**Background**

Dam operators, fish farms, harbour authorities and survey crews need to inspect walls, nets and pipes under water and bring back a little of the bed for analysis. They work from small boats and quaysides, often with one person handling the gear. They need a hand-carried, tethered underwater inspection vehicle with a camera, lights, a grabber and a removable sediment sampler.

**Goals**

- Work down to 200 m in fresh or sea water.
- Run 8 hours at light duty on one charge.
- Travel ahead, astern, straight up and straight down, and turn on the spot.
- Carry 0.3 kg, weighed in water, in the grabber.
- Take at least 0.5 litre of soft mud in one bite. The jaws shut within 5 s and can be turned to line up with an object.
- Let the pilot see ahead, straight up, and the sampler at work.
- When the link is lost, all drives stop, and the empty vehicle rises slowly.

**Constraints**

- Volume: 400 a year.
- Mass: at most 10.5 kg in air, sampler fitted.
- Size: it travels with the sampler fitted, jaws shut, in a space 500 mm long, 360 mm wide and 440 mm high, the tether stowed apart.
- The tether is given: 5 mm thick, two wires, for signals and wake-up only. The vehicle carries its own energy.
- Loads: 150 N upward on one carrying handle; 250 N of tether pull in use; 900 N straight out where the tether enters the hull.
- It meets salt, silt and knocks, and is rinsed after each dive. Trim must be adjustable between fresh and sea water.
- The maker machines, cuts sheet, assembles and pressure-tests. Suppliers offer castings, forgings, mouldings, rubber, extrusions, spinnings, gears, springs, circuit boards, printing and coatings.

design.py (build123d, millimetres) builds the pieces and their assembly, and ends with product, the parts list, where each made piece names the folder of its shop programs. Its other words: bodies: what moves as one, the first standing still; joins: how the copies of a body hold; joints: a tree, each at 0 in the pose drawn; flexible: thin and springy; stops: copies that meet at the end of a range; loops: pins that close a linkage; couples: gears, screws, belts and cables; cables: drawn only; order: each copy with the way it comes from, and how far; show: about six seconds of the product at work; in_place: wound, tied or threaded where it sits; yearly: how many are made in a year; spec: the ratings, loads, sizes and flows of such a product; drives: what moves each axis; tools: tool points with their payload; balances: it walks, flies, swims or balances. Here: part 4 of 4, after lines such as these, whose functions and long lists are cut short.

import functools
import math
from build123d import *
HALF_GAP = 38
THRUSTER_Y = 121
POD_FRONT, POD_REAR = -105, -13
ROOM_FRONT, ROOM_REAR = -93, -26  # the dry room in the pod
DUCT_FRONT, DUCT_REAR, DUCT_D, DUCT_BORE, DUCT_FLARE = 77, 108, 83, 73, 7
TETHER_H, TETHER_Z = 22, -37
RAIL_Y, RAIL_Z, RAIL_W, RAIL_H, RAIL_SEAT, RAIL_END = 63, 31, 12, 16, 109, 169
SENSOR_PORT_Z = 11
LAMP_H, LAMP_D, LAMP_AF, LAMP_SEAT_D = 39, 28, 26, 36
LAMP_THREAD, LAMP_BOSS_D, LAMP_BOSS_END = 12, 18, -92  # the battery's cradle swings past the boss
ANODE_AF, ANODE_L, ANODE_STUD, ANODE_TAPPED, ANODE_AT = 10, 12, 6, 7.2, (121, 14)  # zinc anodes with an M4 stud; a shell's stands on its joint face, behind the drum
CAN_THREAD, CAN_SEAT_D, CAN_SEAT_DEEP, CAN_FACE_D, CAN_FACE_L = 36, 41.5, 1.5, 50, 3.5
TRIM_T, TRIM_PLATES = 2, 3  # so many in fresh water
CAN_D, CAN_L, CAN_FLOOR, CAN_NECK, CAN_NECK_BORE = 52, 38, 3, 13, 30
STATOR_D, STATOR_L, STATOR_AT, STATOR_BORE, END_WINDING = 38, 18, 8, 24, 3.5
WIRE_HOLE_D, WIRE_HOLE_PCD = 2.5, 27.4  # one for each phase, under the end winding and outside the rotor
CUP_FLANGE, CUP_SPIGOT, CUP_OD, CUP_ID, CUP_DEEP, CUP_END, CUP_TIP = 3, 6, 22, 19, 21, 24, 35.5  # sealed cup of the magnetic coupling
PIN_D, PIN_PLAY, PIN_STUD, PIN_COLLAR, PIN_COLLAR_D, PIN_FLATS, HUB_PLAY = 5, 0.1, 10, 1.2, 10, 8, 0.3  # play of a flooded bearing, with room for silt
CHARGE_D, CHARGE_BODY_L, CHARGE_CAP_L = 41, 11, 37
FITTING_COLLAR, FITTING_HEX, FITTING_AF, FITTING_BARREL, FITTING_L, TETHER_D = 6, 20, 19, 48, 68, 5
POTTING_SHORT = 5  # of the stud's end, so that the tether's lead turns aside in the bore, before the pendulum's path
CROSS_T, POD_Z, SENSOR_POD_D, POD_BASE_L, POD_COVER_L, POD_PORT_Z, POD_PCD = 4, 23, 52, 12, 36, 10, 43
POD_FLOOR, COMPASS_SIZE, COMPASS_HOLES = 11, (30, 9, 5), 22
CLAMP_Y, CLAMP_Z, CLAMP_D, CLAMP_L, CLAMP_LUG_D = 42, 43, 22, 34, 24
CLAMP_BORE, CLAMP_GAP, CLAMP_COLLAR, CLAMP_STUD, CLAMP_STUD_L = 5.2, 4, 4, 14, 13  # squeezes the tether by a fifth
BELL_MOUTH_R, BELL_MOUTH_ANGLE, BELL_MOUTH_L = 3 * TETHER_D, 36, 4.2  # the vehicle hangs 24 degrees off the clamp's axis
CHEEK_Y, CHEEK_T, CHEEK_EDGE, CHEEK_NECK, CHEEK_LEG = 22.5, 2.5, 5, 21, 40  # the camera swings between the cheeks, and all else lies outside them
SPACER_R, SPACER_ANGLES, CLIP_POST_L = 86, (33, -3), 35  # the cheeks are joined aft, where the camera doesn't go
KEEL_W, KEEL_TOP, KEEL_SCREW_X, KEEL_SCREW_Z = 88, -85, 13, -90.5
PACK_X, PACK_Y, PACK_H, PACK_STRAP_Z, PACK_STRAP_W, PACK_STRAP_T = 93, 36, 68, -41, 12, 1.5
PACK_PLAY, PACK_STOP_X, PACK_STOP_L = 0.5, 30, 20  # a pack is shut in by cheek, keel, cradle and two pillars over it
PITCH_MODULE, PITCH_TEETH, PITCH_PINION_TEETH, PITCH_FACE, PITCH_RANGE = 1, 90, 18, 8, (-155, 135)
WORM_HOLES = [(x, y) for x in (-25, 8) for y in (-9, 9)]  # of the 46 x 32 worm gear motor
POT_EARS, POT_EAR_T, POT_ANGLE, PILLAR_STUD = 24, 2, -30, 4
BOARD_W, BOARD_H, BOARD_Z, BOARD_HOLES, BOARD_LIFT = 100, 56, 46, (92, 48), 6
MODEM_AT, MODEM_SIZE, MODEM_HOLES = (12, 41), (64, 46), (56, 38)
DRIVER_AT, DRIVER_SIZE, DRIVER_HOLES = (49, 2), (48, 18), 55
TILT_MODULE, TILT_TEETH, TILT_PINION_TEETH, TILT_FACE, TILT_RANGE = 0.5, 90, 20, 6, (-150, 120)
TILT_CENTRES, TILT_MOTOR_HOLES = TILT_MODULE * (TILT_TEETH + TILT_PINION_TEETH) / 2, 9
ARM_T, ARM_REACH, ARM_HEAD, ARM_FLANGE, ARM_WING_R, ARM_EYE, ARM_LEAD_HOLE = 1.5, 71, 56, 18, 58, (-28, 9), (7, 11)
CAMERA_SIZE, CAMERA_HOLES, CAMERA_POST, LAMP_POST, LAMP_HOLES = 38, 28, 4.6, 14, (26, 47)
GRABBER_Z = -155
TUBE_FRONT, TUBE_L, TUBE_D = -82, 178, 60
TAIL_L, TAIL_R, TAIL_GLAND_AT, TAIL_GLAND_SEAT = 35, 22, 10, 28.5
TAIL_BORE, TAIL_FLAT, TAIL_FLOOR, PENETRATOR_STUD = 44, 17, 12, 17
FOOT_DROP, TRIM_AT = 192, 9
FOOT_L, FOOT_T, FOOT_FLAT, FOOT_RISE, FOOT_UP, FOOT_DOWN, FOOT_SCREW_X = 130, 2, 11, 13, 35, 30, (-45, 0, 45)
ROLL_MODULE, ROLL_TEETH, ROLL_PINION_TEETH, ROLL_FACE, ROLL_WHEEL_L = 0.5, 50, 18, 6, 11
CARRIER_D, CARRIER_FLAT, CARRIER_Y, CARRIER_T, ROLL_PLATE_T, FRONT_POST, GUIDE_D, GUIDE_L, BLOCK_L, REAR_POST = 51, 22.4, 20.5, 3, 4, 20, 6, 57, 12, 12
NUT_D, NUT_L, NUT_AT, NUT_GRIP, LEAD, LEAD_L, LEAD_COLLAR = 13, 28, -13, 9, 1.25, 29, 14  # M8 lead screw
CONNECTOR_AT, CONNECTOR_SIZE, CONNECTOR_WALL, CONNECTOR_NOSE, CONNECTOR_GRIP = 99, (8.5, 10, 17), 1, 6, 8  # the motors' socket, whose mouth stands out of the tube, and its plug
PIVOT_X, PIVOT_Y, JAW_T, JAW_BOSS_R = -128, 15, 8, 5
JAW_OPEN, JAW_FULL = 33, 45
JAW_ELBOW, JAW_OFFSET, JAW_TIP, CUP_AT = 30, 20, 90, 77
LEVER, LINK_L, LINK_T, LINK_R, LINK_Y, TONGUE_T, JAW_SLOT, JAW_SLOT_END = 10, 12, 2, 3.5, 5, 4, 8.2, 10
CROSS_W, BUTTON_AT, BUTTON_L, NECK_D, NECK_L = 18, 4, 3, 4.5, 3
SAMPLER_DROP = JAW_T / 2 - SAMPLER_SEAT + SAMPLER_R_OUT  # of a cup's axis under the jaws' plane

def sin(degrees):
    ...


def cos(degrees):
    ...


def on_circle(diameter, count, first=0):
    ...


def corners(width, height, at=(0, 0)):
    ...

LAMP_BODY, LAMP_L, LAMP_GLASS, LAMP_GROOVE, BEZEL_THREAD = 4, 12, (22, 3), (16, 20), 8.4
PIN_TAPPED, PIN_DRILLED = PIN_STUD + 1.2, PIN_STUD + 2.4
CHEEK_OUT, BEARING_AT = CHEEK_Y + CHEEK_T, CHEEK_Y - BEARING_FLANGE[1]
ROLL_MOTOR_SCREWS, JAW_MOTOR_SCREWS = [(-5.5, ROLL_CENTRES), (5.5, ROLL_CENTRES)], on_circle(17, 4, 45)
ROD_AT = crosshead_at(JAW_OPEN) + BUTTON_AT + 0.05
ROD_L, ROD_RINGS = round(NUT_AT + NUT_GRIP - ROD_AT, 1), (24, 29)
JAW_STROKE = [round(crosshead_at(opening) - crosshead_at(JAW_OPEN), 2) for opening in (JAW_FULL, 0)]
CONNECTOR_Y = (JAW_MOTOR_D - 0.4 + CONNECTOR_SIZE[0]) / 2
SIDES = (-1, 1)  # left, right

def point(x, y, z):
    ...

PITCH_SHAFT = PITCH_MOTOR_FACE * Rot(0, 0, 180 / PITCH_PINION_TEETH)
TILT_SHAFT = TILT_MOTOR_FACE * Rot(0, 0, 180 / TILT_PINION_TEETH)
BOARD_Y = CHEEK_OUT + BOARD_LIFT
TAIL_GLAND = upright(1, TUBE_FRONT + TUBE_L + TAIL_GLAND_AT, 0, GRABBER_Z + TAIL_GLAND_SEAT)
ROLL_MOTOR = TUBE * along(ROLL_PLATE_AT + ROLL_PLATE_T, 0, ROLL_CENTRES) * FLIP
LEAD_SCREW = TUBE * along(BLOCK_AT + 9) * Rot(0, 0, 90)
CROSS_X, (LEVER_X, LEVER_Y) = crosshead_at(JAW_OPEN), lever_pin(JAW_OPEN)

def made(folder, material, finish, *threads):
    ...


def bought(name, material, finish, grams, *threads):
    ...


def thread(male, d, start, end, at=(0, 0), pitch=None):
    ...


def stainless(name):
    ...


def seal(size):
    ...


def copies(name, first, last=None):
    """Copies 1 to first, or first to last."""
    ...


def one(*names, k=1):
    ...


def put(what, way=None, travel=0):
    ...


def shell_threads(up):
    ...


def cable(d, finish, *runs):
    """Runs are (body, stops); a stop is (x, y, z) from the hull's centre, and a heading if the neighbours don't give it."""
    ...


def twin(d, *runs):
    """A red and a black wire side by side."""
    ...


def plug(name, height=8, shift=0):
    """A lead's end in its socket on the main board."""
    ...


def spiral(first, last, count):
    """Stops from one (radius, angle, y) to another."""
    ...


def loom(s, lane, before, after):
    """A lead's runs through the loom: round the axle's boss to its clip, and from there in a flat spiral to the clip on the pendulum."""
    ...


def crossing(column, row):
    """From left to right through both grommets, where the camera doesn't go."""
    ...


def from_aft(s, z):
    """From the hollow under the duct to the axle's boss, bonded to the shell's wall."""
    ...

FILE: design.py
def phase(s, k):
    """One of a thruster's three wires: from under the end winding, through the pod and the loom, to its driver."""
    y, z = on_circle(WIRE_HOLE_PCD, 3, 90 + 90 * s)[k]
    pod = [(x, s * THRUSTER_Y + y, z, AHEAD) for x in (POD_REAR + STATOR_AT - END_WINDING, POD_REAR - 4)]
    shift = 2 * k - 2
    return cable(1.8, LEAD_SKIN, *loom(s, 2 + k, [*pod, (ROOM_REAR - 5, s * THRUSTER_Y + 0.6 * y, 0.8 * z, AHEAD), (-48, s * 111, z / 2), (-60, s * 94, shift), (-52, s * 82, shift - 8), (-28, s * 80, shift - 20)],
                                       [(44 + shift, s * 60, 50), (46 + shift, s * 59, 30), (62, s * 54, 9 + shift), (DRIVER_AT[0] + 16, s * (CHEEK_OUT + 16), DRIVER_AT[1] + 2 * shift, (0, -s, 0))]))


def flood(s, k):
    """One of a flood lamp's two wires."""
    z, name = 1.2 * k - 0.6, ("left lamp", "right lamp")[s > 0]
    over = [(42, -58, 50), (44, -48, 36), (58, -40, 30), *crossing(0.15 * z - 1.5, 1 + 0.3 * z), (62, 42, 36), (50, 54, 48 + z)] if s < 0 else [(40, 62, 58 + z)]
    return cable(1.2, (LEAD_SKIN, RED_SKIN)[k], *loom(s, 5 + k, [*[(x, s * (HALF_GAP + LAMP_H), z, AFT) for x in (POD_FRONT - 5, ROOM_FRONT)], (-82, s * 79, z - 1), (-55, s * 79, z - 14), (-28, s * 82, z - 24)],
                                                       [*over, (-34, 53, plug(name)[2] + z), plug(name, shift=z)]))


def socket_pole(k):
    """(y, z) of the jaw motor's pair (k = -1) or the roll motor's in the grabber's socket."""
    return CONNECTOR_Y, GRABBER_Z + 1.5 * k


def service_loop(k):
    """A pair of wires from the grabber's penetrator, once round the tail cap's pocket, to the plug."""
    x, r = TAIL_GLAND.position.X, 11.5 + 0.9 * k
    coil = [(x + 8 + (angle - 135) / 130, r * cos(angle), GRABBER_Z - 2 + r * sin(angle)) for angle in range(180, 541, 45)]
    return cable(1.6, LEAD_SKIN, ("hull", (x, 0.9 * k, GRABBER_Z + TAIL_GLAND_SEAT - PENETRATOR_STUD, BELOW), (x + 3.5, 0.9 * k - 3, -149.5), *coil,
                                  (x + 10.5, -5, -167.5 - 0.9 * k), (x + 9, 8, -165 - 0.9 * k), (CONNECTOR_AT + CONNECTOR_GRIP, *socket_pole(k), AHEAD)))


AFT, AHEAD, LEFT, RIGHT, ABOVE, BELOW = (1, 0, 0), (-1, 0, 0), (0, -1, 0), (0, 1, 0), (0, 0, 1), (0, 0, -1)
ALU, SHEET, STEEL, ACETAL = "aluminium 6061-T6", "aluminium 5052-H32", "stainless steel 316", "acetal (POM)"
GREY, BLACK, PLASTIC, LEAD_SKIN, RED_SKIN = "#c9c8be paint", "#1b1b1d anodised aluminium", "black plastic", "black rubber", "red rubber"
LOOM_LANES = [(-1.55, -1.6), (1.55, -1.6), (-2, 0.9), (0, 0.5), (2, 0.9), (-0.7, 2.4), (0.7, 2.4)]  # in the loom's section: two cables, three phases, two lamp wires
THRUSTER_MOTOR = "frameless brushless motor 38 x 18, bore 10, 19 V, 0.25 N m, 4000 rpm, 7 A, sensorless, three leads of 1 mm2"
COUPLING = "coaxial magnet coupling 29 x 16, 8 poles, 0.3 N m, its outer ring sealed, with a stepped edge and two drive lugs"
PITCH_MOTOR = "self-locking worm gear motor, 12 V 1.3 A, 30 rpm, 0.5 N m"
TILT_MOTOR = "12 mm spur gear motor with encoder, 12 V 0.33 A, 50 rpm, 0.1 N m"
ROLL_GEAR_MOTOR = "16 mm planetary gear motor, 12 V 0.6 A, 45 rpm, 0.5 N m"
JAW_GEAR_MOTOR = "22 mm planetary gear motor, 12 V 1.2 A, 90 rpm, 0.4 N m"
ANGLE_SENSOR = "hollow-shaft angle sensor, bore 12, absolute, 5 V"
PITCH_BEARING, THRUST_BALLS = "flanged ball bearing F6801, 12 x 21 x 5, flange 23", "thrust ball bearing F12-21M, 12 x 21 x 5, 1.9 kN"


def standoff(metal, d, length, stud_l, grams, deep):
    return bought(f"{metal} pillar M{d} x {length} with a stud of {stud_l}", metal, metal, grams, thread(True, d, 0, -stud_l), thread(False, d, length, length - deep))


def thruster_steps(k, propeller_name):
    n = lambda *names: one(*names, k=k)
    return [{"group": f"rotor {k}", "steps": [put(n("Motor shaft")), put(n("Thruster rotor"), AFT, 50), put(n("Front bearing outer", "Front bearing inner"), AHEAD, 10), put(n("Rear bearing outer", "Rear bearing inner"), AFT, 30), put(n("Inner magnet"), AFT, 20)]},
            {"group": f"cup {k}", "steps": [put(n("Coupling cup")), put(n("Cup O ring"), AHEAD, 8), put(n("Propeller pin"), AFT, 14)]},
            {"group": f"hub {k}", "steps": [put(n("Coupling hub")), put(n("Outer magnet"), AHEAD, 20), put(f"Hub bush-{2 * k - 1}", AHEAD, 40)]},
            {"group": f"thruster {k}", "steps": [put(n("Motor can")), put(n("Thruster stator"), AFT, 40), put(f"@rotor {k}", AFT, 45), put(f"@cup {k}", AFT, 30), put(f"@hub {k}", AFT, 80), put(n("Cone guard"), AFT, 80),
                                                 put(copies("Guard screw", 4 * k - 3, 4 * k), AFT, 50), put(propeller_name, AFT, 25), put(n("Hub circlip"), AFT, 10), put(f"Hub bush-{2 * k}", AFT, 10), put(n("Thrust washer"), AFT, 8), put(n("Propeller clip"), (ABOVE, BELOW)[k - 1], 10), put(n("Can O ring"), AHEAD, 15)]},
            {"group": f"lamp {k}", "steps": [put(n("Lamp barrel")), put(n("Lamp LED"), AHEAD, 10), {"put": n("Lamp potting"), "in_place": "poured"}, put(n("Lamp O ring"), AFT, 13)]}]


def shell_steps(k):
    n, inward = lambda name: one(name, k=k), (RIGHT, LEFT)[k - 1]
    return [put(f"@thruster {k}", AFT, 150), put(n("Duct ring"), AFT, 40), put(copies("Duct screw", 3 * k - 2, 3 * k), AFT, 15), put(f"@lamp {k}", AHEAD, 20), put(n("Glass O ring"), AHEAD, 5), put(n("Lamp glass"), AHEAD, 5),
            put(n("Lamp bezel"), AHEAD, 15), put(n("Bumper"), (-0.5, SIDES[k - 1], 0), 20), put(n("Loom clip"), inward, 12), put(n("Loom screw"), inward, 10), put(n("Anode"), inward, 10), put(n("Main O ring"), inward, 10)]


def cheek_steps(k):
    """What both cheeks carry."""
    n, pair = lambda *names: one(*names, k=k), lambda name: copies(name, 2 * k - 1, 2 * k)
    outside, inside = ((LEFT, RIGHT), (RIGHT, LEFT))[k - 1]
    return [put(n("Pitch bearing outer", "Pitch bearing inner"), inside, 8), put(n("Window grommet"), outside, 8), put(n("Keel"), outside, 10), put(pair("Keel screw"), inside, 14), put(pair("Pack stop"), outside, 8), put(n("Battery pack"), outside, 40),
            {"put": n("Battery strap"), "in_place": "tied"}, put(("Left cradle-1", "Right cradle-1")[k - 1], outside, 40), put(pair("Cradle screw"), outside, 12),
            put(n("Thruster driver"), outside, 10), put(pair("Driver screw"), outside, 8), put(copies("Board standoff", *((1, 4), (5, 10))[k - 1]), outside, 8),
            put(("Tether modem-1", "Main board-1")[k - 1], outside, 10), put(copies("Board screw", 4 * k - 3, 4 * k), outside, 8)]


def post_steps(k):
    outside = (LEFT, RIGHT)[k - 1]
    return [put(one("Spacer screw", "Clip post", k=k), outside, 12), put(f"Loom clip-{k + 2}", outside, 12), put(f"Loom screw-{k + 2}", outside, 10)]


product = {
    "name": "Tethered underwater inspection vehicle with sediment sampler",
    "yearly": 400,
    "pieces": {
        # The shells are A356-T6, which yields at 165 MPa. At 20 bar the knuckle bears 110 MPa, the hatches' edges 100 to 115, and the notch at the pod's end 130
        "Left shell": made("left_shell", "aluminium A356", GREY, *shell_threads(1)),
        "Right shell": made("right_shell", "aluminium A356", GREY, *shell_threads(-1)),
        "Window drum": made("window_drum", "acrylic", "clear"),
        "Tie": made("tie", ALU, "aluminium"),
        "Handle": made("handle", STEEL, "black paint"),
        "Fin": made("fin", STEEL, "black paint"),
        "Trim plate": made("trim_plate", STEEL, "black paint"),
        "Float": made("float", "foam", PLASTIC),
        "Side float": made("side_float", "foam", PLASTIC),
        "Bumper": made("bumper", "rubber EPDM", "black rubber"),
        "Lamp barrel": made("lamp_barrel", ALU, BLACK, thread(True, LAMP_THREAD, -3.5, -11, pitch=1.5), thread(True, 24, LAMP_BODY + 2, LAMP_L, pitch=1)),
        "Lamp bezel": made("lamp_bezel", ALU, BLACK, thread(False, 24, 0.2, BEZEL_THREAD, pitch=1)),
        "Motor can": made("motor_can", ALU, BLACK, thread(True, CAN_THREAD, -3.9, -CAN_NECK, pitch=1.5)),
        "Motor shaft": made("motor_shaft", STEEL, "stainless steel"),
        "Coupling cup": made("coupling_cup", ACETAL, PLASTIC, thread(False, 5, CUP_TIP, CUP_TIP - PIN_TAPPED)),
        "Propeller pin": made("propeller_pin", STEEL, "stainless steel", thread(True, 5, -2, -PIN_STUD)),
        "Coupling hub": made("coupling_hub", ACETAL, PLASTIC),
        "Left propeller": made("left_propeller", "PA6-GF30", PLASTIC),
        "Right propeller": made("right_propeller", "PA6-GF30", PLASTIC),
        "Cone guard": made("cone_guard", "PA6-GF30", PLASTIC),
        "Duct ring": made("duct_ring", ACETAL, PLASTIC),
        "Charge port": made("charge_port", ALU, BLACK, thread(True, 20, -3.5, -14, pitch=1.5), thread(True, 32, CHARGE_BODY_L + 8.5, CHARGE_BODY_L + 16, pitch=1.5)),
        "Charge cap": made("charge_cap", ACETAL, PLASTIC, thread(False, 32, 7, 19, pitch=1.5)),
        "Tether fitting": made("tether_fitting", ALU, "aluminium", thread(True, 12, -3.5, -12, pitch=1.5)),
        "Rail": made("rail", ALU, BLACK),
        "Cross plate": made("cross_plate", SHEET, BLACK),
        "Tether clamp": made("tether_clamp", ALU, BLACK, thread(True, CLAMP_STUD, 2, CLAMP_STUD_L, pitch=1)),
        "Clamp keeper": made("clamp_keeper", SHEET, BLACK),
        "Pod base": made("pod_base", ACETAL, PLASTIC, thread(True, 42, POD_BASE_L + 8.5, POD_BASE_L + 16, pitch=1.5)),
        "Pod cover": made("pod_cover", ACETAL, PLASTIC, thread(False, 42, 7, 19, pitch=1.5)),
        "Axle": made("axle", ALU, "aluminium"),
        "Pitch wheel": made("pitch_wheel", ACETAL, "white plastic"),
        "Pitch pinion": made("pitch_pinion", "brass C360", "brass"),
        "Left cheek": made("left_cheek", SHEET, BLACK),
        "Right cheek": made("right_cheek", SHEET, BLACK),
        "Keel": made("keel", "mild steel S235", "zinc steel"),
        "Left cradle": made("left_cradle", "mild steel S235", "zinc steel"),
        "Right cradle": made("right_cradle", "mild steel S235", "zinc steel"),
        "Camera wheel": made("camera_wheel", ACETAL, PLASTIC),
        "Tilt pinion": made("tilt_pinion", "brass C360", "brass"),
        "Camera arm": made("camera_arm", SHEET, BLACK),
        "Lens hood": made("lens_hood", "rubber EPDM", "black rubber"),
        "Main board": made("main_board", "FR4", "green"),
        "Grabber tube": made("grabber_tube", "aluminium 6063-T6", BLACK),
        "Front cap": made("front_cap", ACETAL, "white plastic"),
        "Tail cap": made("tail_cap", ACETAL, PLASTIC),
        "Saddle": made("saddle", SHEET, BLACK),
        "Foot": made("foot", SHEET, "dark grey anodised aluminium"),
        "Jaw head": made("jaw_head", ALU, BLACK),
        "Pivot pin": made("pivot_pin", STEEL, "stainless steel"),
        "Lever pin": made("lever_pin", STEEL, "stainless steel"),
        "Roll wheel": made("roll_wheel", ALU, "dark grey anodised aluminium"),
        "Roll pinion": made("roll_pinion", "stainless steel 303", "stainless steel"),
        "Roll plate": made("roll_plate", SHEET, "aluminium"),
        "Jaw plate": made("jaw_plate", SHEET, "aluminium"),
        "Guide rod": made("guide_rod", ALU, "dark grey anodised aluminium", thread(True, 3, -1.1, -ROLL_PLATE_T - 5), thread(True, 3, GUIDE_L + BLOCK_L - 1.8, GUIDE_L + BLOCK_L + 5)),
        "Thrust block": made("thrust_block", ALU, "aluminium"),
        "Lead screw": made("lead_screw", "stainless steel 303", "stainless steel", thread(True, 8, -7.5, -LEAD_L)),
        "Lead nut": made("lead_nut", "phosphor bronze", "bronze", thread(False, 8, 0, NUT_L)),
        "Push rod": made("push_rod", STEEL, "stainless steel", thread(True, 8, ROD_L - NUT_GRIP - 0.5, ROD_L)),
        "Crosshead": made("crosshead", "phosphor bronze", "bronze"),
        "Link": made("link", STEEL, "stainless steel"),
        "Left jaw": made("left_jaw", ALU, BLACK),
        "Right jaw": made("right_jaw", ALU, BLACK),
        "Sampler cup": made("sampler_cup", STEEL, "polished stainless steel"),
        "Nut plate": made("nut_plate", STEEL, "stainless steel"),
        "Thruster stator": bought(THRUSTER_MOTOR, "laminated silicon steel and copper", "copper", 95),
        "Thruster rotor": bought(THRUSTER_MOTOR, "steel ring with neodymium magnets", "nickel", 50),
        "Inner magnet": bought(COUPLING, "steel", "nickel", 24),
        "Outer magnet": bought(COUPLING, "neodymium", PLASTIC, 25),
        # The flooded bushes are acetal like their housings, and grow with them. Soaked and at 4 C, the wrist keeps 0.06 of play and the propellers 0.08
        "Hub bush": bought("flanged plain bush 5 x 7 x 5, flange 11, for use under water", "acetal (POM) with PTFE", "dark grey plastic", 0.22),
        "Sleeve bush": bought("flanged plain bush 16 x 18 x 12, flange 24, for use under water", "acetal (POM) with PTFE", "dark grey plastic", 1.2),
        # An anode gives 5 Ah: years of diving on a shell, and 400 hours on the jaw head once worn pivots join it to the cups
        "Anode": bought("zinc anode, hexagon 10 x 12, with a stud M4 x 6", "zinc", "zinc alloy", 8, thread(True, 4, 0, -ANODE_STUD)),
        "Motor socket": bought("wire-to-wire socket, 4 poles, 3 mm pitch, keyed, 5 A", "PA6", PLASTIC, 1.5),
        "Motor plug": bought("wire-to-wire plug, 4 poles, 3 mm pitch, keyed and latched, 5 A", "PA6", PLASTIC, 1),
        "Cable tie": bought("cable tie 2.5 x 100", "PA6", PLASTIC, 0.3) | {"flexible": True},
        "Lamp glass": bought("toughened glass disc 22 x 3", "glass", "clear", 2.8),
        "Lamp LED": bought("LED flood module 12 V 4 W, 13 mm, with driver", "aluminium", "white", 1.5),
        # The grabber's socket and plug have an A key, the sensor pod's a B key, so that neither goes into the other; the keys aren't drawn
        "Socket": bought("underwater bulkhead socket M12, A or B key, 6 pins, 60 V, 8 A, 30 bar", "aluminium", BLACK, 8, thread(True, 12, 0, -10, pitch=1.5), thread(True, 12, 5, 13, pitch=1)),
        "Charge socket": bought("bulkhead charging socket M12, 2 pins, 30 V, 6 A, 30 bar", "aluminium", BLACK, 7.5, thread(True, 12, 0, -10, pitch=1.5)),
        "Port plug": bought("underwater cable plug M12, A or B key, 6 pins, 60 V, 8 A, 30 bar", "polyurethane", PLASTIC, 9, thread(False, 12, 0, 8, pitch=1)),
        "Vent plug": bought("vent plug M10 x 1, hexagon socket 5", "aluminium", BLACK, 3.8, thread(True, 10, 0, -8, pitch=1)),
        "Penetrator": bought("potted cable penetrator M10 x 1, cable 4 mm, 30 bar", "aluminium", "aluminium", 7.5, thread(True, 10, 0, -PENETRATOR_STUD, pitch=1)),
        "Depth sensor": bought("depth and temperature sensor M10 x 1, 30 bar, 5 V", "aluminium", BLACK, 8, thread(True, 10, 0, -9, pitch=1)),
        "Compass": bought("compass and inertial sensor module 5 V, potted", "epoxy", PLASTIC, 2.5),
        "Tether potting": bought("polyurethane potting compound, poured", "polyurethane resin", "black rubber", 1),
        "Lamp potting": bought("polyurethane potting compound, poured", "polyurethane resin", "black rubber", 0.15),
        "Cup lip": bought("rubber lip ring 74 x 10 x 1.5", "rubber NBR", "black rubber", 3.8),
        "Window grommet": bought("cable grommet for a 26 mm hole in 2.5 mm plate, bore 22", "rubber NBR", "black rubber", 1.2),
        "Loom clip": bought("P-clip for an 8 mm loom, M4", "PA6", PLASTIC, 0.5),
        "Grommet": bought("cable grommet for an 8 mm hole in 3 mm plate, bore 4", "rubber NBR", "black rubber", 0.4),
        "Tether clip": bought("cable clip for 5 mm tether, M4", "PA6", PLASTIC, 1),
        "Battery pack": bought("LiFePO4 battery pack 9.6 V 6 Ah 20 A, with protection board, thermistor and XT30 plug", "lithium cells in sleeve", "blue plastic", 390),
        "Axle spring": bought("crest-to-crest wave spring 11.5 x 9, free 8, solid 2.5, 60 N at 4.5", "spring steel", "stainless steel", 0.6),
        "Battery strap": bought("hook-and-loop strap 12 x 300", "fabric", "black fabric", 4),
        "Pitch motor": bought(PITCH_MOTOR, "zinc alloy", "zinc alloy", 147, *[thread(False, 3, 0, -5, at) for at in WORM_HOLES]),
        "Pitch motor shaft": bought(PITCH_MOTOR, "steel", "steel", 8.6),
        "Tilt motor": bought(TILT_MOTOR, "steel", "zinc steel", 10.5, *[thread(False, 1.6, 0, -2.1, at) for at in on_circle(TILT_MOTOR_HOLES, 2)]),
        "Tilt motor shaft": bought(TILT_MOTOR, "steel", "steel", 0.75),
        "Roll motor": bought(ROLL_GEAR_MOTOR, "steel", "steel", 42, *[thread(False, 2, 0, -5, (x, 0)) for x, _ in ROLL_MOTOR_SCREWS]),
        "Roll motor shaft": bought(ROLL_GEAR_MOTOR, "steel", "steel", 1.1),
        "Jaw motor": bought(JAW_GEAR_MOTOR, "steel and zinc", "steel", 80.5, *[thread(False, 2.5, 0, -4, at) for at in JAW_MOTOR_SCREWS]),
        "Jaw motor shaft": bought(JAW_GEAR_MOTOR, "steel C45", "steel", 2),
        "Angle sensor": bought(ANGLE_SENSOR, "PBT", PLASTIC, 9),
        "Angle sensor rotor": bought(ANGLE_SENSOR, "acetal", "white plastic", 1),
        "Camera": bought("full HD camera module 38 x 38 with M12 lens, 5 V 1.5 W", "FR4", PLASTIC, 22),
        "Camera lamp": bought("LED ring lamp 12 V 9 W, 1000 lm, dimmable, with thermistor", "aluminium", "white", 16, *[thread(False, 3, 0, 7, at) for at in corners(*LAMP_HOLES)]),
        "Tether modem": bought("two-wire tether modem 64 x 46, 12 V 2 W, with wake-up contact", "FR4", "blue plastic", 30),
        "Thruster driver": bought("sensorless brushless motor driver 12 to 26 V, 20 A, reversing", "aluminium", "dark grey plastic", 22),
        "Drying sachet": bought("silica gel sachet 5 g, self-adhesive", "paper", "white", 5),
        "Leak probe": bought("leak probe pad, self-adhesive", "FR4", "white", 1),
        "Pitch bearing outer": bought(PITCH_BEARING, "bearing steel", "steel", 4.6),
        "Pitch bearing inner": bought(PITCH_BEARING, "bearing steel", "steel", 2.4),
        "Wrist bearing inner": bought(THRUST_BALLS, "bearing steel", "steel", 3.6),  # shaft washer and cage
        "Wrist bearing outer": bought(THRUST_BALLS, "bearing steel", "steel", 2.2),
        "Board standoff": standoff("aluminium", 3, BOARD_LIFT, PILLAR_STUD, 0.42, 4.5),
        "Pack stop": standoff("aluminium", 3, PACK_STOP_L, PILLAR_STUD, 1.4, 6),
        "Front standoff": standoff("aluminium", 3, FRONT_POST, 8, 1.45, 6),
        "Clip post": standoff("aluminium", 4, CLIP_POST_L, 8, 4.1, 8),
        "Cheek spacer": bought("aluminium pillar M4 x 45, tapped at both ends", "aluminium", "aluminium", 3.7, thread(False, 4, 0, 10), thread(False, 4, 2 * CHEEK_Y, 2 * CHEEK_Y - 10)),
        "Rear standoff": bought("aluminium pillar M3 x 12, tapped through", "aluminium", "aluminium", 0.67, thread(False, 3, 0, 6), thread(False, 3, 12, 6)),
        "Axle circlip": bought("shaft circlip DIN 471 12 x 1, groove 11.5 x 1.1", "spring steel", "blackened spring steel", 0.5) | {"flexible": True},
        "Hub circlip": bought("stainless shaft circlip DIN 471 12 x 1, groove 11.5 x 1.1", "stainless steel 316", "stainless steel", 0.5) | {"flexible": True},
        "Sleeve circlip": bought("shaft circlip DIN 471 14 x 1, groove 13.4 x 1.1", "spring steel", "blackened spring steel", 0.65) | {"flexible": True},
        "Bore circlip": bought("bore circlip DIN 472 22 x 1, groove 23 x 1.1", "spring steel", "blackened spring steel", 1) | {"flexible": True},
        **{f"{name} bearing {ring}": {"bought": f"BEARING {size}"} for name, size in {"Front": "686", "Rear": "608", "Camera": "6801", "Thrust": "608"}.items() for ring in ("outer", "inner")},
        **{f"{name} O ring": seal(size) for name, size in {"Main": "210x3", "Glass": "16x1.5", "Lamp": "12x1.5", "Can": "36x2", "Cup": "35.5x1.5", "Charge port": "20x1.5", "Charge cap": "31.5x1.5", "Port": "12x1.5",
                                                           "Gland": "10x1.5", "Pod": "41.5x1.5", "Tube": "53x2", "Sleeve": "15.5x1.5", "Rod": "5.5x1.5"}.items()},
        **{name: stainless(size) for name, size in {
            "Tie screw": "ISO7380 M5x16", "Handle screw": "ISO7380 M4x10", "Fin screw": "ISO7380 M4x20", "Guard screw": "ISO4762 M2.5x12", "Duct screw": "ISO4762 M2.5x8", "Rail screw": "ISO4762 M5x70",
            "Pod screw": "ISO7380 M4x10", "Compass screw": "ISO4762 M3x10", "Clamp screw": "ISO7380 M3x12", "Clamp nut": "ISO4035 M14x1", "Clip screw": "ISO7380 M4x6", "Loom screw": "ISO7380 M4x6", "Spacer screw": "ISO7380 M4x10", "Keel screw": "ISO7380 M4x10",
            "Cradle screw": "ISO10642 M3x10", "Pitch motor screw": "ISO7380 M3x6", "Board screw": "ISO4762 M3x5", "Driver screw": "ISO4762 M3x5", "Arm screw": "ISO4762 M2.5x10", "Camera screw": "ISO4762 M2x8", "Camera nut": "ISO4032 M2",
            "Lamp screw": "ISO7380 M3x6", "Tilt motor screw": "ISO4762 M1.6x4", "Cap screw": "ISO7380 M3x8", "Tube screw": "ISO10642 M4x8", "Saddle screw": "ISO7380 M4x10", "Foot screw": "ISO10642 M3x6", "Trim screw": "ISO4762 M4x8",
            "Trim nut": "ISO4032 M4", "Wheel set screw": "ISO4026 M3x5", "Lead set screw": "ISO4026 M3x4", "Roll motor screw": "ISO4762 M2x8", "Jaw plate screw": "ISO4762 M3x8", "Jaw motor screw": "ISO4762 M2.5x6",
            "Sampler screw": "ISO7380 M3x12", "Lock nut": "ISO4035 M8", "Penetrator nut": "ISO4035 M10x1", "Thrust washer": "ISO7089 M5", "Propeller clip": "DIN6799 4", "Pivot clip": "DIN6799 3.2", "Lever clip": "DIN6799 2.3",
            "Rod clip": "DIN6799 6", "Stop pin": "ISO2338 5x10", "Tilt stop pin": "ISO2338 3x8", "Dog pin": "ISO2338 4x20", "Wheel pin": "ISO2338 3x24", "Link pin": "ISO2338 3x8"}.items()},
    },
    "bodies": {
        "hull": ["Left shell-1"],
        "pendulum": [*one("Left cheek", "Right cheek", "Left cradle", "Right cradle", "Pitch motor", "Stop pin", "Tilt stop pin", "Angle sensor", "Tether modem", "Main board", "Drying sachet", "Leak probe", "Tilt motor"), *copies("Loom clip", 3, 4), *copies("Loom screw", 3, 4),
                     *[c for name, count in {"Pitch bearing outer": 2, "Window grommet": 2, "Cheek spacer": 2, "Spacer screw": 2, "Clip post": 2, "Keel": 2, "Keel screw": 4, "Cradle screw": 4, "Pack stop": 4, "Battery pack": 2, "Battery strap": 2,
                                             "Pitch motor screw": 4, "Board standoff": 10, "Board screw": 10, "Thruster driver": 2, "Driver screw": 4, "Tilt motor screw": 2}.items() for c in copies(name, count)]],
        "pitch rotor": one("Pitch motor shaft", "Pitch pinion"),
        "camera": [*one("Camera wheel", "Camera", "Camera lamp", "Lens hood"), *copies("Camera bearing outer", 2), *copies("Camera arm", 2), *copies("Arm screw", 3), *copies("Camera screw", 4), *copies("Camera nut", 4), *copies("Lamp screw", 4)],
        "tilt rotor": one("Tilt motor shaft", "Tilt pinion"),
        # Motor and propeller are two rotors, which the magnets lock together through the cup's wall up to 0.3 N m: one body
        **{f"{side} propeller": [*one("Motor shaft", "Thruster rotor", "Front bearing inner", "Rear bearing inner", "Inner magnet", "Outer magnet", "Coupling hub", "Hub circlip", k=k), *copies("Hub bush", 2 * k - 1, 2 * k), f"{side.title()} propeller-1"]
           for k, side in ((1, "left"), (2, "right"))},
        "wrist": [*one("Jaw head", "Roll wheel", "Wheel set screw", "Sleeve circlip", "Wrist bearing inner"), "Anode-3", *copies("Pivot pin", 2), *copies("Pivot clip", 2)],
        "roll rotor": one("Roll motor shaft", "Roll pinion"),
        "lead screw": one("Lead screw", "Lock nut", "Lead set screw", "Thrust bearing inner", "Jaw motor shaft"),
        "rod": [*one("Push rod", "Lead nut", "Rod clip"), *copies("Rod O ring", 2)],
        "crosshead": ["Crosshead-1", *copies("Link pin", 2)],
        **{f"{side} link": [*copies("Link", 2 * k - 1, 2 * k), *one("Lever pin", "Lever clip", k=k)] for k, side in ((1, "left"), (2, "right"))},
        **{f"{side} jaw": [f"{side.title()} jaw-1", *one("Sampler cup", "Nut plate", k=k), *copies("Sampler screw", 2 * k - 1, 2 * k), *lip] for k, side, lip in ((1, "left", one("Cup lip")), (2, "right", []))},
    },
    # "glue" is retaining compound on stators, rotors and pinions, and thread locker on the push rod, the cans, the lamp barrels and the charge port; every screw and the propeller pins get thread locker too
    # "press" on the axle is a push fit that comes apart by hand, so that cheeks, camera and angle sensor can be changed
    "joins": [
        *[[f"{a}-{k}", f"{b}-{k}", how] for k in (1, 2) for a, b, how in (
            ("Thruster stator", "Motor can", "glue"), ("Thruster rotor", "Motor shaft", "glue"), ("Inner magnet", "Motor shaft", "glue"), ("Outer magnet", "Coupling hub", "snap"), ("Outer magnet", "Inner magnet", "magnet"),
            ("Front bearing inner", "Motor shaft", "press"), ("Rear bearing inner", "Motor shaft", "press"), ("Lamp LED", "Lamp barrel", "glue"), ("Lamp potting", "Lamp barrel", "glue"), ("Battery strap", "Battery pack", "tie"))],
        *[[f"{a}-{k}", b, how] for k in (1, 2) for a, b, how in (
            ("Camera bearing outer", "Camera wheel-1", "press"), ("Camera bearing inner", "Axle-1", "press"), ("Pitch bearing inner", "Axle-1", "press"), ("Sleeve bush", "Front cap-1", "press"), ("Link pin", "Crosshead-1", "press"), ("Side float", "Saddle-1", "glue"))],
        *[[f"{a}-{k}", f"{side} {b}-1", how] for k, side in ((1, "Left"), (2, "Right")) for a, b, how in (
            ("Bumper", "shell", "glue"), ("Motor can", "shell", "glue"), ("Lamp barrel", "shell", "glue"), ("Pitch bearing outer", "cheek", "press"), ("Battery strap", "cheek", "tie"))],
        *[[f"Hub bush-{k}", f"Coupling hub-{(k + 1) // 2}", "press"] for k in range(1, 5)],
        *[[*one(a, b), how] for a, b, how in (
            ("Pitch pinion", "Pitch motor shaft", "glue"), ("Tilt pinion", "Tilt motor shaft", "glue"), ("Roll pinion", "Roll motor shaft", "glue"), ("Stop pin", "Left cheek", "press"), ("Tilt stop pin", "Right cheek", "press"),
            ("Dog pin", "Axle", "press"), ("Wheel pin", "Axle", "press"), ("Push rod", "Lead nut", "glue"), ("Tether potting", "Tether fitting", "glue"), ("Charge port", "Left shell", "glue"),
            ("Drying sachet", "Battery pack", "glue"), ("Leak probe", "Right cheek", "glue"), ("Cup lip", "Sampler cup", "glue"), ("Thrust bearing outer", "Thrust block", "press"), ("Wrist bearing inner", "Jaw head", "press"),
            ("Wrist bearing outer", "Roll plate", "glue"), ("Angle sensor rotor", "Axle", "press"), ("Lens hood", "Camera", "press"), ("Float", "Saddle", "glue"),
            ("Cable tie", "Jaw motor", "tie"), ("Cable tie", "Motor socket", "tie"), ("Motor plug", "Motor socket", "snap"))],
    ],
    "joints": [
        # In water the pendulum hangs and the hull turns. The pendulum's 0.97 N m outweigh the 0.5 N m of hull and grabber, which side floats and the ballast on top keep low: the hull floats level with the pendulum
        # 27 degrees ahead, and stands on its nose or tail with it 92 ahead or 99 aft. With its payload it stands on its tail with it 137 aft; with both cups full of sand, 5.4 N, it lifts its nose by 19, at which the thrusters carry 15 N
        {"name": "pitch", "type": "hinge", "on": "hull", "moves": "pendulum", "at": point(0, 0, 0), "axis": RIGHT, "range": list(PITCH_RANGE)},
        {"name": "pitch rotor", "type": "hinge", "on": "pendulum", "moves": "pitch rotor", "at": list(PITCH_SHAFT.position), "axis": RIGHT},
        # The camera passes between the cheeks, so that it sees the course and the cups in a dive. At each start it runs to its stop at reduced current, and counts from there
        {"name": "camera tilt", "type": "hinge", "on": "pendulum", "moves": "camera", "at": point(0, 0, 0), "axis": RIGHT, "range": list(TILT_RANGE)},
        {"name": "tilt rotor", "type": "hinge", "on": "pendulum", "moves": "tilt rotor", "at": list(TILT_SHAFT.position), "axis": RIGHT},
        *[{"name": f"{side} propeller", "type": "hinge", "on": "hull", "moves": f"{side} propeller", "at": point(POD_REAR + CAN_L, s * THRUSTER_Y, 0), "axis": AFT} for s, side in zip(SIDES, ("left", "right"))],
        {"name": "grabber roll", "type": "hinge", "on": "hull", "moves": "wrist", "at": point(TUBE_FRONT, 0, GRABBER_Z), "axis": AFT},
        {"name": "roll rotor", "type": "hinge", "on": "hull", "moves": "roll rotor", "at": list(ROLL_MOTOR.position), "axis": AFT},
        {"name": "jaws", "type": "slide", "on": "hull", "moves": "rod", "at": point(NUT_AT, 0, GRABBER_Z), "axis": AFT, "range": JAW_STROKE},
        {"name": "lead screw", "type": "hinge", "on": "hull", "moves": "lead screw", "at": list(LEAD_SCREW.position), "axis": AFT},
        {"name": "swivel", "type": "hinge", "on": "rod", "moves": "crosshead", "at": point(ROD_AT + BUTTON_L + NECK_L / 2, 0, GRABBER_Z), "axis": AFT},
        *[{"name": f"{side} link", "type": "hinge", "on": "crosshead", "moves": f"{side} link", "at": point(CROSS_X, s * LINK_Y, GRABBER_Z), "axis": ABOVE} for s, side in zip(SIDES, ("left", "right"))],
        *[{"name": f"{side} jaw", "type": "hinge", "on": "wrist", "moves": f"{side} jaw", "at": point(PIVOT_X, s * PIVOT_Y, GRABBER_Z), "axis": ABOVE} for s, side in zip(SIDES, ("left", "right"))],
    ],
    # The jaws have no encoder: on the work or at this stop their bridge holds the current at its limit, which the controller reads, and cuts after 0.3 s. Pitch and tilt have a pin in a groove, which ends 3 degrees past their ranges.
    "stops": [{"joint": "jaws", "at": JAW_STROKE[0], "between": one("Rod clip", "Roll plate")}],
    "loops": [{"between": [f"{side} link", f"{side} jaw"], "at": point(LEVER_X, s * LEVER_Y, GRABBER_Z), "axis": ABOVE} for s, side in zip(SIDES, ("left", "right"))],
    "couples": [
        {"follows": "pitch rotor", "drive": "pitch", "ratio": PITCH_TEETH / PITCH_PINION_TEETH, "between": one("Pitch pinion", "Pitch wheel")},
        {"follows": "tilt rotor", "drive": "camera tilt", "ratio": -TILT_TEETH / TILT_PINION_TEETH, "between": one("Tilt pinion", "Camera wheel")},
        {"follows": "roll rotor", "drive": "grabber roll", "ratio": -ROLL_TEETH / ROLL_PINION_TEETH, "between": one("Roll pinion", "Roll wheel")},
        {"follows": "lead screw", "drive": "jaws", "ratio": -360 / LEAD, "between": one("Lead screw", "Lead nut")},
    ],
    "drives": [
        {"joint": "pitch", "by": one("Pitch motor", "Pitch motor shaft"), "rated": 2.3, "peak": 3, "speed": 36},
        {"joint": "camera tilt", "by": one("Tilt motor", "Tilt motor shaft"), "rated": 0.18, "peak": 0.4, "speed": 60},
        *[{"joint": f"{side} propeller", "by": one("Thruster stator", "Thruster rotor", k=k), "rated": 0.25, "peak": 0.3, "speed": 24000} for k, side in ((1, "left"), (2, "right"))],
        {"joint": "grabber roll", "by": one("Roll motor", "Roll motor shaft"), "rated": 1.3, "peak": 1.6, "speed": 90},
        {"joint": "jaws", "by": one("Jaw motor", "Jaw motor shaft"), "rated": 280, "peak": 400, "speed": 1.8},
    ],

    "tools": [{"on": "Jaw head-1", "at": point(PIVOT_X - CUP_AT, 0, GRABBER_Z - SAMPLER_DROP), "payload_kg": 0.3}],
    "balances": True,
    "order": [
        *thruster_steps(1, "Left propeller-1"),
        *thruster_steps(2, "Right propeller-1"),
        {"group": "charge port", "steps": [put("Charge port-1"), put("Port O ring-1", AFT, 5), put("Charge socket-1", AFT, 15), put("Charge cap O ring-1", AFT, 16), put("Charge port O ring-1", AHEAD, 16)]},
        {"group": "camera head", "steps": [put("Camera-1"), put("Camera arm-1", AFT, 10), put("Camera arm-2", AFT, 10), put(copies("Camera screw", 4), AHEAD, 12), put(copies("Camera nut", 4), AFT, 6), put("Camera lamp-1", AHEAD, 28), put(copies("Lamp screw", 4), AFT, 8),
                                           put("Lens hood-1", AHEAD, 8)]},
        {"group": "camera", "steps": [put("Camera wheel-1"), *[put(one("Camera bearing outer", "Camera bearing inner", k=k), way, 8) for k, way in ((1, LEFT), (2, RIGHT))], put("@camera head", LEFT, 35), put(copies("Arm screw", 3), LEFT, 15)]},
        {"group": "left cheek", "steps": [put("Left cheek-1"), put("Stop pin-1", RIGHT, 8), put(one("Pitch motor", "Pitch motor shaft"), LEFT, 18), put(copies("Pitch motor screw", 4), RIGHT, 10), put("Pitch pinion-1", RIGHT, 12),
                                          *cheek_steps(1), put("Drying sachet-1", LEFT, 40), put(copies("Cheek spacer", 2), RIGHT, 10), *post_steps(1)]},
        {"group": "right cheek", "steps": [put("Right cheek-1"), put("Tilt stop pin-1", LEFT, 8), put(one("Tilt motor", "Tilt motor shaft"), RIGHT, 15), put(copies("Tilt motor screw", 2), LEFT, 6), put("Tilt pinion-1", LEFT, 8),
                                           *cheek_steps(2), put("Leak probe-1", LEFT, 5)]},
        {"group": "axle", "steps": [put("Axle-1"), put("Wheel pin-1", AFT, 22), put("Pitch wheel-1", RIGHT, 110), put("Axle circlip-3", RIGHT, 100), put("@camera", RIGHT, 100), put("Axle circlip-4", RIGHT, 70), put("Axle circlip-2", LEFT, 70)]},
        {"group": "pendulum", "steps": [put("@left cheek"), put("@axle", RIGHT, 80), put("Axle circlip-1", LEFT, 62), put("Dog pin-1", AFT, 15), put("@right cheek", RIGHT, 80), put("Axle circlip-5", RIGHT, 62), *post_steps(2),
                                        put(one("Angle sensor", "Angle sensor rotor"), RIGHT, 60), put(copies("Board screw", 9, 10), RIGHT, 8)]},
        {"group": "right shell", "steps": [put("Right shell-1"), *shell_steps(2), put([*copies("Port O ring", 2, 3), "Gland O ring-1"], AFT, 6), put([*copies("Socket", 2), "Vent plug-1"], AFT, 15)]},
        {"group": "sensor pod", "steps": [put("Pod base-1"), put(copies("Gland O ring", 2, 3), AFT, 5), put(one("Penetrator", "Depth sensor"), AFT, 20), put("Compass-1", AHEAD, 20), put(copies("Compass screw", 2), AHEAD, 25),
                                          put("Pod O ring-1", AHEAD, 22), put("Pod cover-1", AHEAD, 25), put("Cross plate-1", AFT, 20), put(copies("Pod screw", 2), AFT, 12), put("Tether clamp-1", AHEAD, 18), put("Clamp nut-1", AFT, 12)]},
        {"group": "head", "steps": [put("Jaw head-1"), put("Anode-3", BELOW, 10)]},
        {"group": "jaws", "steps": [put("Crosshead-1"), put(copies("Link pin", 2), ABOVE, 10), put("Push rod-1", ABOVE, 10), put(copies("Rod O ring", 2), AFT, 85), put(["Link-1", "Link-3"], BELOW, 5), put(["Link-2", "Link-4"], ABOVE, 5)]},
        {"group": "roll drive", "steps": [put("Roll plate-1"), put(one("Roll motor", "Roll motor shaft"), AFT, 15), put(copies("Roll motor screw", 2), AHEAD, 10), put("Roll pinion-1", AHEAD, 10)]},
        {"group": "lead screw", "steps": [put("Thrust block-1"), put(one("Thrust bearing outer", "Thrust bearing inner"), AFT, 12), put("Bore circlip-1", AFT, 6), put("Lead screw-1", AFT, 35), put("Lock nut-1", AHEAD, 25)]},
        {"group": "jaw drive", "steps": [put("Jaw plate-1"), put("Grommet-1", AFT, 8), put(one("Jaw motor", "Jaw motor shaft"), AFT, 15), put(copies("Jaw motor screw", 4), AHEAD, 8),
                                         put("Motor socket-1", RIGHT, 10), {"put": ["Cable tie-1"], "in_place": "tied"}]},
        {"group": "tail cap", "steps": [put("Tail cap-1"), put("Tube O ring-2", AHEAD, 8), put("Gland O ring-4", ABOVE, 6), put("Penetrator-2", ABOVE, 20), put("Penetrator nut-1") | {"path": [[0, 0, -8], [-45, 0, 0]]}]},
        {"group": "grabber works", "steps": [put("Front cap-1"), put("Sleeve O ring-1", AHEAD, 16), put("Sleeve O ring-2", AFT, 16), put("Sleeve bush-1", AHEAD, 14), put("Sleeve bush-2", AFT, 14), put("Tube O ring-1", AFT, 16), put("@head", AHEAD, 50), put("Roll wheel-1", AFT, 16), put("Wheel set screw-1", ABOVE, 8),
                                             put("Sleeve circlip-1", AFT, 10), put(one("Wrist bearing inner", "Wrist bearing outer"), AFT, 8), put("@jaws", AHEAD, 140), put(one("Left jaw", "Right jaw"), AHEAD, 25), put(copies("Pivot pin", 2), ABOVE, 30),
                                             put(copies("Pivot clip", 2), AHEAD, 8), put(copies("Lever pin", 2), ABOVE, 18), put(copies("Lever clip", 2)) | {"path": [[4.3, 0, 0], [0, 0, -12]]},
                                             put(copies("Front standoff", 2), AFT, 10), put("@roll drive", AFT, 45), put("Rod clip-1", BELOW, 14), put(copies("Guide rod", 2), AFT, 10),
                                             put("Lead nut-1", AFT, 55), put("@lead screw", AFT, 40), put(copies("Rear standoff", 2), AFT, 8), put("@jaw drive", AFT, 14), put(copies("Jaw plate screw", 2), AFT, 10), put("Lead set screw-1", ABOVE, 8)]},
        {"group": "grabber", "steps": [put("Grabber tube-1"), put("@grabber works", AHEAD, 195), put("Motor plug-1", AFT, 10), put("@tail cap", AFT, 30), put(["Cap screw-1", "Cap screw-3"], ABOVE, 16), put(["Cap screw-2", "Cap screw-4"], BELOW, 10),
                                       put("Saddle-1", ABOVE, 10), put(copies("Tube screw", 4), ABOVE, 12), put("Float-1", ABOVE, 10), put(copies("Side float", 2), BELOW, 50)]},
        {"group": "foot", "steps": [put("Foot-1"), *[put(f"{name}-{k}", (0, way * s * sin(FOOT_DOWN), way * cos(FOOT_DOWN)), 10) for name, way in (("Trim screw", 1), ("Trim nut", -1)) for k, s in enumerate(SIDES, 1)]]},
        put("Left shell-1"), *shell_steps(1), put("@charge port", AFT, 20), put("Port O ring-4", AFT, 6), put("Tether fitting-1", AFT, 20), {"put": ["Tether potting-1"], "in_place": "poured"},
        put("Axle spring-1", RIGHT, 18), put("@pendulum", RIGHT, 60), put("Window drum-1", RIGHT, 130),
        put(copies("Tie", 4), RIGHT, 80), put(copies("Tie screw", 4), LEFT, 20), put("@right shell", RIGHT, 60), put(copies("Tie screw", 5, 8), RIGHT, 20),
        put(copies("Handle", 2), ABOVE, 10), put("Fin-1", ABOVE, 30), *[put(plate, ABOVE, 10) for plate in copies("Trim plate", TRIM_PLATES)], put([*copies("Handle screw", 2), *copies("Fin screw", 2)], ABOVE, 22),
        put(copies("Rail", 2), AFT, 10), put("@sensor pod", AFT, 60), put(copies("Rail screw", 2), AFT, 80), put("Tether clip-1", ABOVE, 12), put("Clip screw-1", ABOVE, 10),
        put("Clamp keeper-1", ABOVE, 10), put(copies("Clamp screw", 4), ABOVE, 14), put("Charge cap-1", AFT, 35),
        put("@grabber", BELOW, 65), put(copies("Saddle screw", 4), BELOW, 12), put("@foot", BELOW, 20), put(copies("Foot screw", 3), BELOW, 10), put(copies("Port plug", 2), AFT, 12),
        put(copies("Sampler cup", 2), BELOW, 10), *[put(f"Nut plate-{k}", (-sin(JAW_OPEN), -s * cos(JAW_OPEN), -0.2), 45) for k, s in enumerate(SIDES, 1)], put(copies("Sampler screw", 4), ABOVE, 14),
        put("Cup lip-1", (-sin(JAW_OPEN), cos(JAW_OPEN), 0), 12),
    ],
    "show": [
        {"move": {"left propeller": 1440, "right propeller": -1440, "camera tilt": 100}, "seconds": 1.2},
        {"move": {"left propeller": 2880, "right propeller": -2880, "pitch": 90, "camera tilt": -130}, "seconds": 1.6},
        {"move": {"jaws": JAW_STROKE[1], "left propeller": 3600, "right propeller": -3600}, "seconds": 1.2},
        {"move": {"grabber roll": 360, "pitch": -100, "camera tilt": 60, "left propeller": 2160, "right propeller": -2160}, "seconds": 2},
        {"move": {"jaws": 0, "pitch": 0, "camera tilt": 0}, "seconds": 1},
    ],
    # Supply: two 9.6 V packs in series give 19.2 V, 20 A by three cores of 2.5 mm2, through the fuse and the solid-state main switch.
    #   19.2 V: two sensorless thruster drivers, 7 A each, by the power leads; three phase wires of 1 mm2 run to each motor.
    #   19.2 V pulsed to 12 V by the controller's timers: four 3.7 A H-bridges, for pitch (pitch lead), tilt (tilt lead), roll and jaws (grabber leads).
    #     They limit at 1.67, 0.33, 0.74 and 1.19 A, which are the drives' peaks, and report their current; a motor that stands at its limit for 0.3 s is cut.
    #   12 V, 3 A converter: two lamp switches (lamp and camera leads) and the modem.
    #   5 V, 1 A converter: controller (on a crystal), camera, tilt encoder, angle sensor, compass and depth sensor (pod leads), leak probe, the ring lamp's thermistor.
    # Charging: 22.2 V, 4 A from the capped socket, by the charge lead, a diode and a 7 A fuse; the packs' own boards end it. The diode keeps the socket dead, and blocks a reversed charger.
    # Stop: only the modem's wake-up contact holds the main switch on, and only while the console feeds the tether. The console's stop or a cut tether drops it, and every drive,
    #   whatever the controller does. A leak is reported to the pilot. There are no brakes; the worm and the lead screw hold.
    # Each shell's leads make one wrapped loom, 560 long between its two clips: wound tight at the end of the pitch range it takes 440. They end in keyed plugs on the cheeks' outer faces,
    #   no two sockets alike but the lamps' and the thrusters', and are plugged in while the shell lies beside the drum.
    # The grabber's motor leads end in a socket at the tube's rear mouth. The penetrator's leads have a keyed plug and a loop of 120 in the tail cap, which is plugged in from 60 off the tube.
    # The tether's lead turns outward in the fitting's bore and is bonded along the dome's wall, outside the path of keel and cradle.
    # The camera's lead is 360 long from the arm's eye to the grommet, in a plane where nothing else stands: wound tight it takes 310.
    "cables": [
        cable(TETHER_D, "#a9b45a rubber", ("hull", (DUCT_REAR + FITTING_L, -60, TETHER_Z, AFT), (192, -44, -37, RIGHT), (176, -28, -36, AHEAD), (140, -24, -14), (133, -38, 20), (134, -52.5, 40, (0, -0.1, 1)), (134, -52.5, 50, ABOVE), (123, -42, 76), (107, -14, 90), (104, 15, 79),
                                           (112, 36, 56), *[(RAIL_END + x, CLAMP_Y, CLAMP_Z, AFT) for x in (-CLAMP_L, CLAMP_STUD_L - BELL_MOUTH_L)],
                                           (202, 38, 31), (210, 23, 8), (219, 2, -7), (232, -8, -26), (237, 0, -58), (222, 25, -110), (186, 55, -166),
                                           *[(x, y, TETHER_D / 2 - FOOT_DROP) for x, y in ((132, 50), (88, -22), (92, -86), (126, -149), (176, -208))])),
        cable(4, LEAD_SKIN, ("hull", (106, 0, -143.5, ABOVE), (106, 0, -112.5, ABOVE), (114, 4, -82), (142, 30, -54), (172, 52, -40), (180, 57, -24, ABOVE), (164, 57, -SENSOR_PORT_Z, AHEAD))),
        cable(4, LEAD_SKIN, ("hull", (RAIL_END + 14, 0, POD_Z - POD_PORT_Z, AFT), (198, 13, 12, RIGHT), (194, 42, 11), (178, 57, SENSOR_PORT_Z, AHEAD), (164, 57, SENSOR_PORT_Z, AHEAD))),
        *[cable(1.6, LEAD_SKIN, ("hull", *[(RAIL_END - x, 0, POD_Z + s * POD_PORT_Z, AHEAD) for x in (stud_l, 18)], (RAIL_END - 23.5, 3 * s, POD_Z + 5 * s, (0, 0.6 * s, -s)), (RAIL_END - POD_FLOOR - COMPASS_SIZE[2], 6 * s, POD_Z, AFT)))
          for s, stud_l in ((-1, PENETRATOR_STUD), (1, 9))],
        *[service_loop(k) for k in SIDES],
        cable(1.6, LEAD_SKIN, ("hull", (107, 7.3, GRABBER_Z, BELOW), (105.5, 8, -162), (99, 9, -166.5, AHEAD), (76, 10, -167.5, AHEAD), (70.5, 12.5, -162.5, (0, 0.45, 1)), (76, *socket_pole(-1), AFT),
                               (CONNECTOR_AT - CONNECTOR_SIZE[2], *socket_pole(-1), AFT))),
        cable(1.6, LEAD_SKIN, ("hull", (18, 5.3, -138, AFT), (45, 0, -136.5, AFT), (54, 0, -136.5, AFT), (68, 10, -146), (CONNECTOR_AT - CONNECTOR_SIZE[2], *socket_pole(1), AFT))),
        cable(2, LEAD_SKIN, *loom(-1, 1, [(96 + POTTING_SHORT, -60, TETHER_Z, AHEAD), (96, -61.5, TETHER_Z, (-4, -3, 0)), (90.5, -69, -32), (89, -73.5, -15.5), *from_aft(-1, -9)[1:]], [(46, -58, 55), (39, -52, 48), (MODEM_AT[0] + 26, -BOARD_Y - 11.6, MODEM_AT[1], RIGHT)])),
        cable(3, LEAD_SKIN, *loom(-1, 0, [(144, -57, 0, AHEAD), (114, -57, 0, AHEAD), (104, -61, -1), (100, -69, -3), *from_aft(-1, -5)],
                                  [(38, -58, 50), (40, -46, 36), (57, -43, 31), *crossing(-0.5, 1.2), (66, 44, 42), (48, 58, 62), (-8, 52, 68), plug("charge", 11)])),
        *[cable(3, LEAD_SKIN, *loom(1, lane, [(117, 57, z, AHEAD), (111, 57, z, AHEAD), (103, 60, 0.85 * z), (99.5, 68, (0.85 * z + low) / 2), *from_aft(1, low)], [(36, 62, 52 + 4 * lane), (-10, 57, plug(name)[2] + 2), (-37, 51, plug(name)[2]), plug(name)]))
          for lane, z, low, name in ((0, -SENSOR_PORT_Z, -9, "grabber"), (1, SENSOR_PORT_Z, -3, "sensors"))],
        *[phase(s, k) for s in SIDES for k in range(3)],
        *[flood(s, k) for s in SIDES for k in range(2)],
        cable(3, LEAD_SKIN, ("pendulum", (MODEM_AT[0] - 26, -BOARD_Y - 11.6, MODEM_AT[1], LEFT), (-3, -53, 39), (45, -53, 27), (70, -42, 31), *crossing(0.5, 1.2), (71, 44, 35), (56, 55, 52), (36, 58, 67), (-22, 52, 72), plug("modem"))),
        cable(3.6, RED_SKIN, ("pendulum", (41, -53, KEEL_TOP + PACK_H, ABOVE), (50, -55, 2), (73, -46, 18), *crossing(0.5, -1.2), (73, 46, 18), (50, 57, 2), (41, 55, KEEL_TOP + PACK_H, BELOW))),
        cable(3.6, LEAD_SKIN, ("pendulum", (36, -53, KEEL_TOP + PACK_H, ABOVE), (45, -55, 5), (68, -46, 20), *crossing(-0.5, -1.2), (68, 42, 26), (55, 57, 40), plug("battery", 13, -2.5))),
        cable(3.6, RED_SKIN, ("pendulum", (36, 55, KEEL_TOP + PACK_H, ABOVE), (38, 58, 12), (41, 57, 42), plug("battery", 13, 2.5))),
        *twin(2, ("pendulum", (DRIVER_AT[0] - 16, -CHEEK_OUT - 16, DRIVER_AT[1], LEFT), (42, -49, 10), (60, -42, 23), *crossing(-1.5, -0.4), (60, 44, 24), (46, 54, 24), plug("left power", 13))),
        *twin(2, ("pendulum", (DRIVER_AT[0] - 16, CHEEK_OUT + 16, DRIVER_AT[1], RIGHT), (30, 52, 8), (24, 54, 18), plug("right power", 13))),
        cable(1.6, LEAD_SKIN, ("pendulum", (DRIVER_AT[0], -CHEEK_OUT - 10, DRIVER_AT[1] + 6, LEFT), (56, -42, 16), (68, -38, 26), *crossing(-0.5, 0), (66, 42, 28), (46, 50, 31), (18, 48, 30), plug("signal"))),
        cable(1.6, LEAD_SKIN, ("pendulum", (DRIVER_AT[0], CHEEK_OUT + 10, DRIVER_AT[1] + 6, RIGHT), (42, 45, 13), (18, 48, 15), plug("signal"))),
        *[cable(1.6, finish, ("pendulum", (x, -CHEEK_OUT - 13.5, z, LEFT), (-72, -56, -30, (1, 0, 1)))) for finish, x, z in ((LEAD_SKIN, -84, -36.5), (RED_SKIN, -69.5, -43))],
        cable(2.5, LEAD_SKIN, ("pendulum", (-72, -56, -30), (-44, -57, -2), (0, -50, 14), (55, -49, 24), (73, -39, 26),
                               *crossing(0.5, 0), (73, 42, 34), (56, 51, 58), plug("pitch"))),
        cable(2, LEAD_SKIN, ("pendulum", (-TILT_CENTRES, CHEEK_OUT + 26.5, 6, ABOVE), (-31, 51, 16), plug("tilt"))),
        cable(2, LEAD_SKIN, ("pendulum", (-7.5, BOARD_Y + 7, 9, RIGHT), (-7.5, 47, 16), plug("angle"))),
        cable(1.6, LEAD_SKIN, ("pendulum", (7, CHEEK_Y - 1, KEEL_SCREW_Z + 4, (1, 0, 1)), (17, 21.5, -81), (28, 23.6, -76), (46, 23.6, -66), (54, 26, -53), (55, 37, -35), (49, 48, -13), (34, 49, -6), (14, 49, 8), (3, 48, 17), plug("leak"))),
        *twin(1.6, ("camera", (-ARM_REACH - LAMP_POST, -13, 0, AFT), (-ARM_REACH - CAMERA_POST, -13, 0, AFT))),
        cable(2.5, LEAD_SKIN, ("camera", (1.6 - ARM_REACH - CAMERA_POST, 1 - ARM_LEAD_HOLE[1], 0, AFT), (-68, -9, 0), (-56, -3.5, 0), (-38, -3.5, 0), (ARM_EYE[0], 0, 1, (0.6, 0.8, 0.2)), *spiral((24, 150, 6), (34, -120, 7), 6)),
              ("pendulum", *spiral((39, -170, 7), (62, -310, 7), 3), (74, 12, 30), crossing(1.5, 0)[1], (76, 42, 28), (56, 54, 35), (-8, 52, 32), plug("camera"))),
    ],
    "spec": {"grams": 9600, "size": [None, 325, None], "volts": 19.2, "ip": 68, "run_hours": 8,
             "loads": [{"on": "Handle-1", "newtons": 150, "way": list(ABOVE)}, {"on": "Tether clamp-1", "newtons": 250, "way": list(AFT)}, {"on": "Tether fitting-1", "newtons": 900, "way": list(AFT)}]},
}
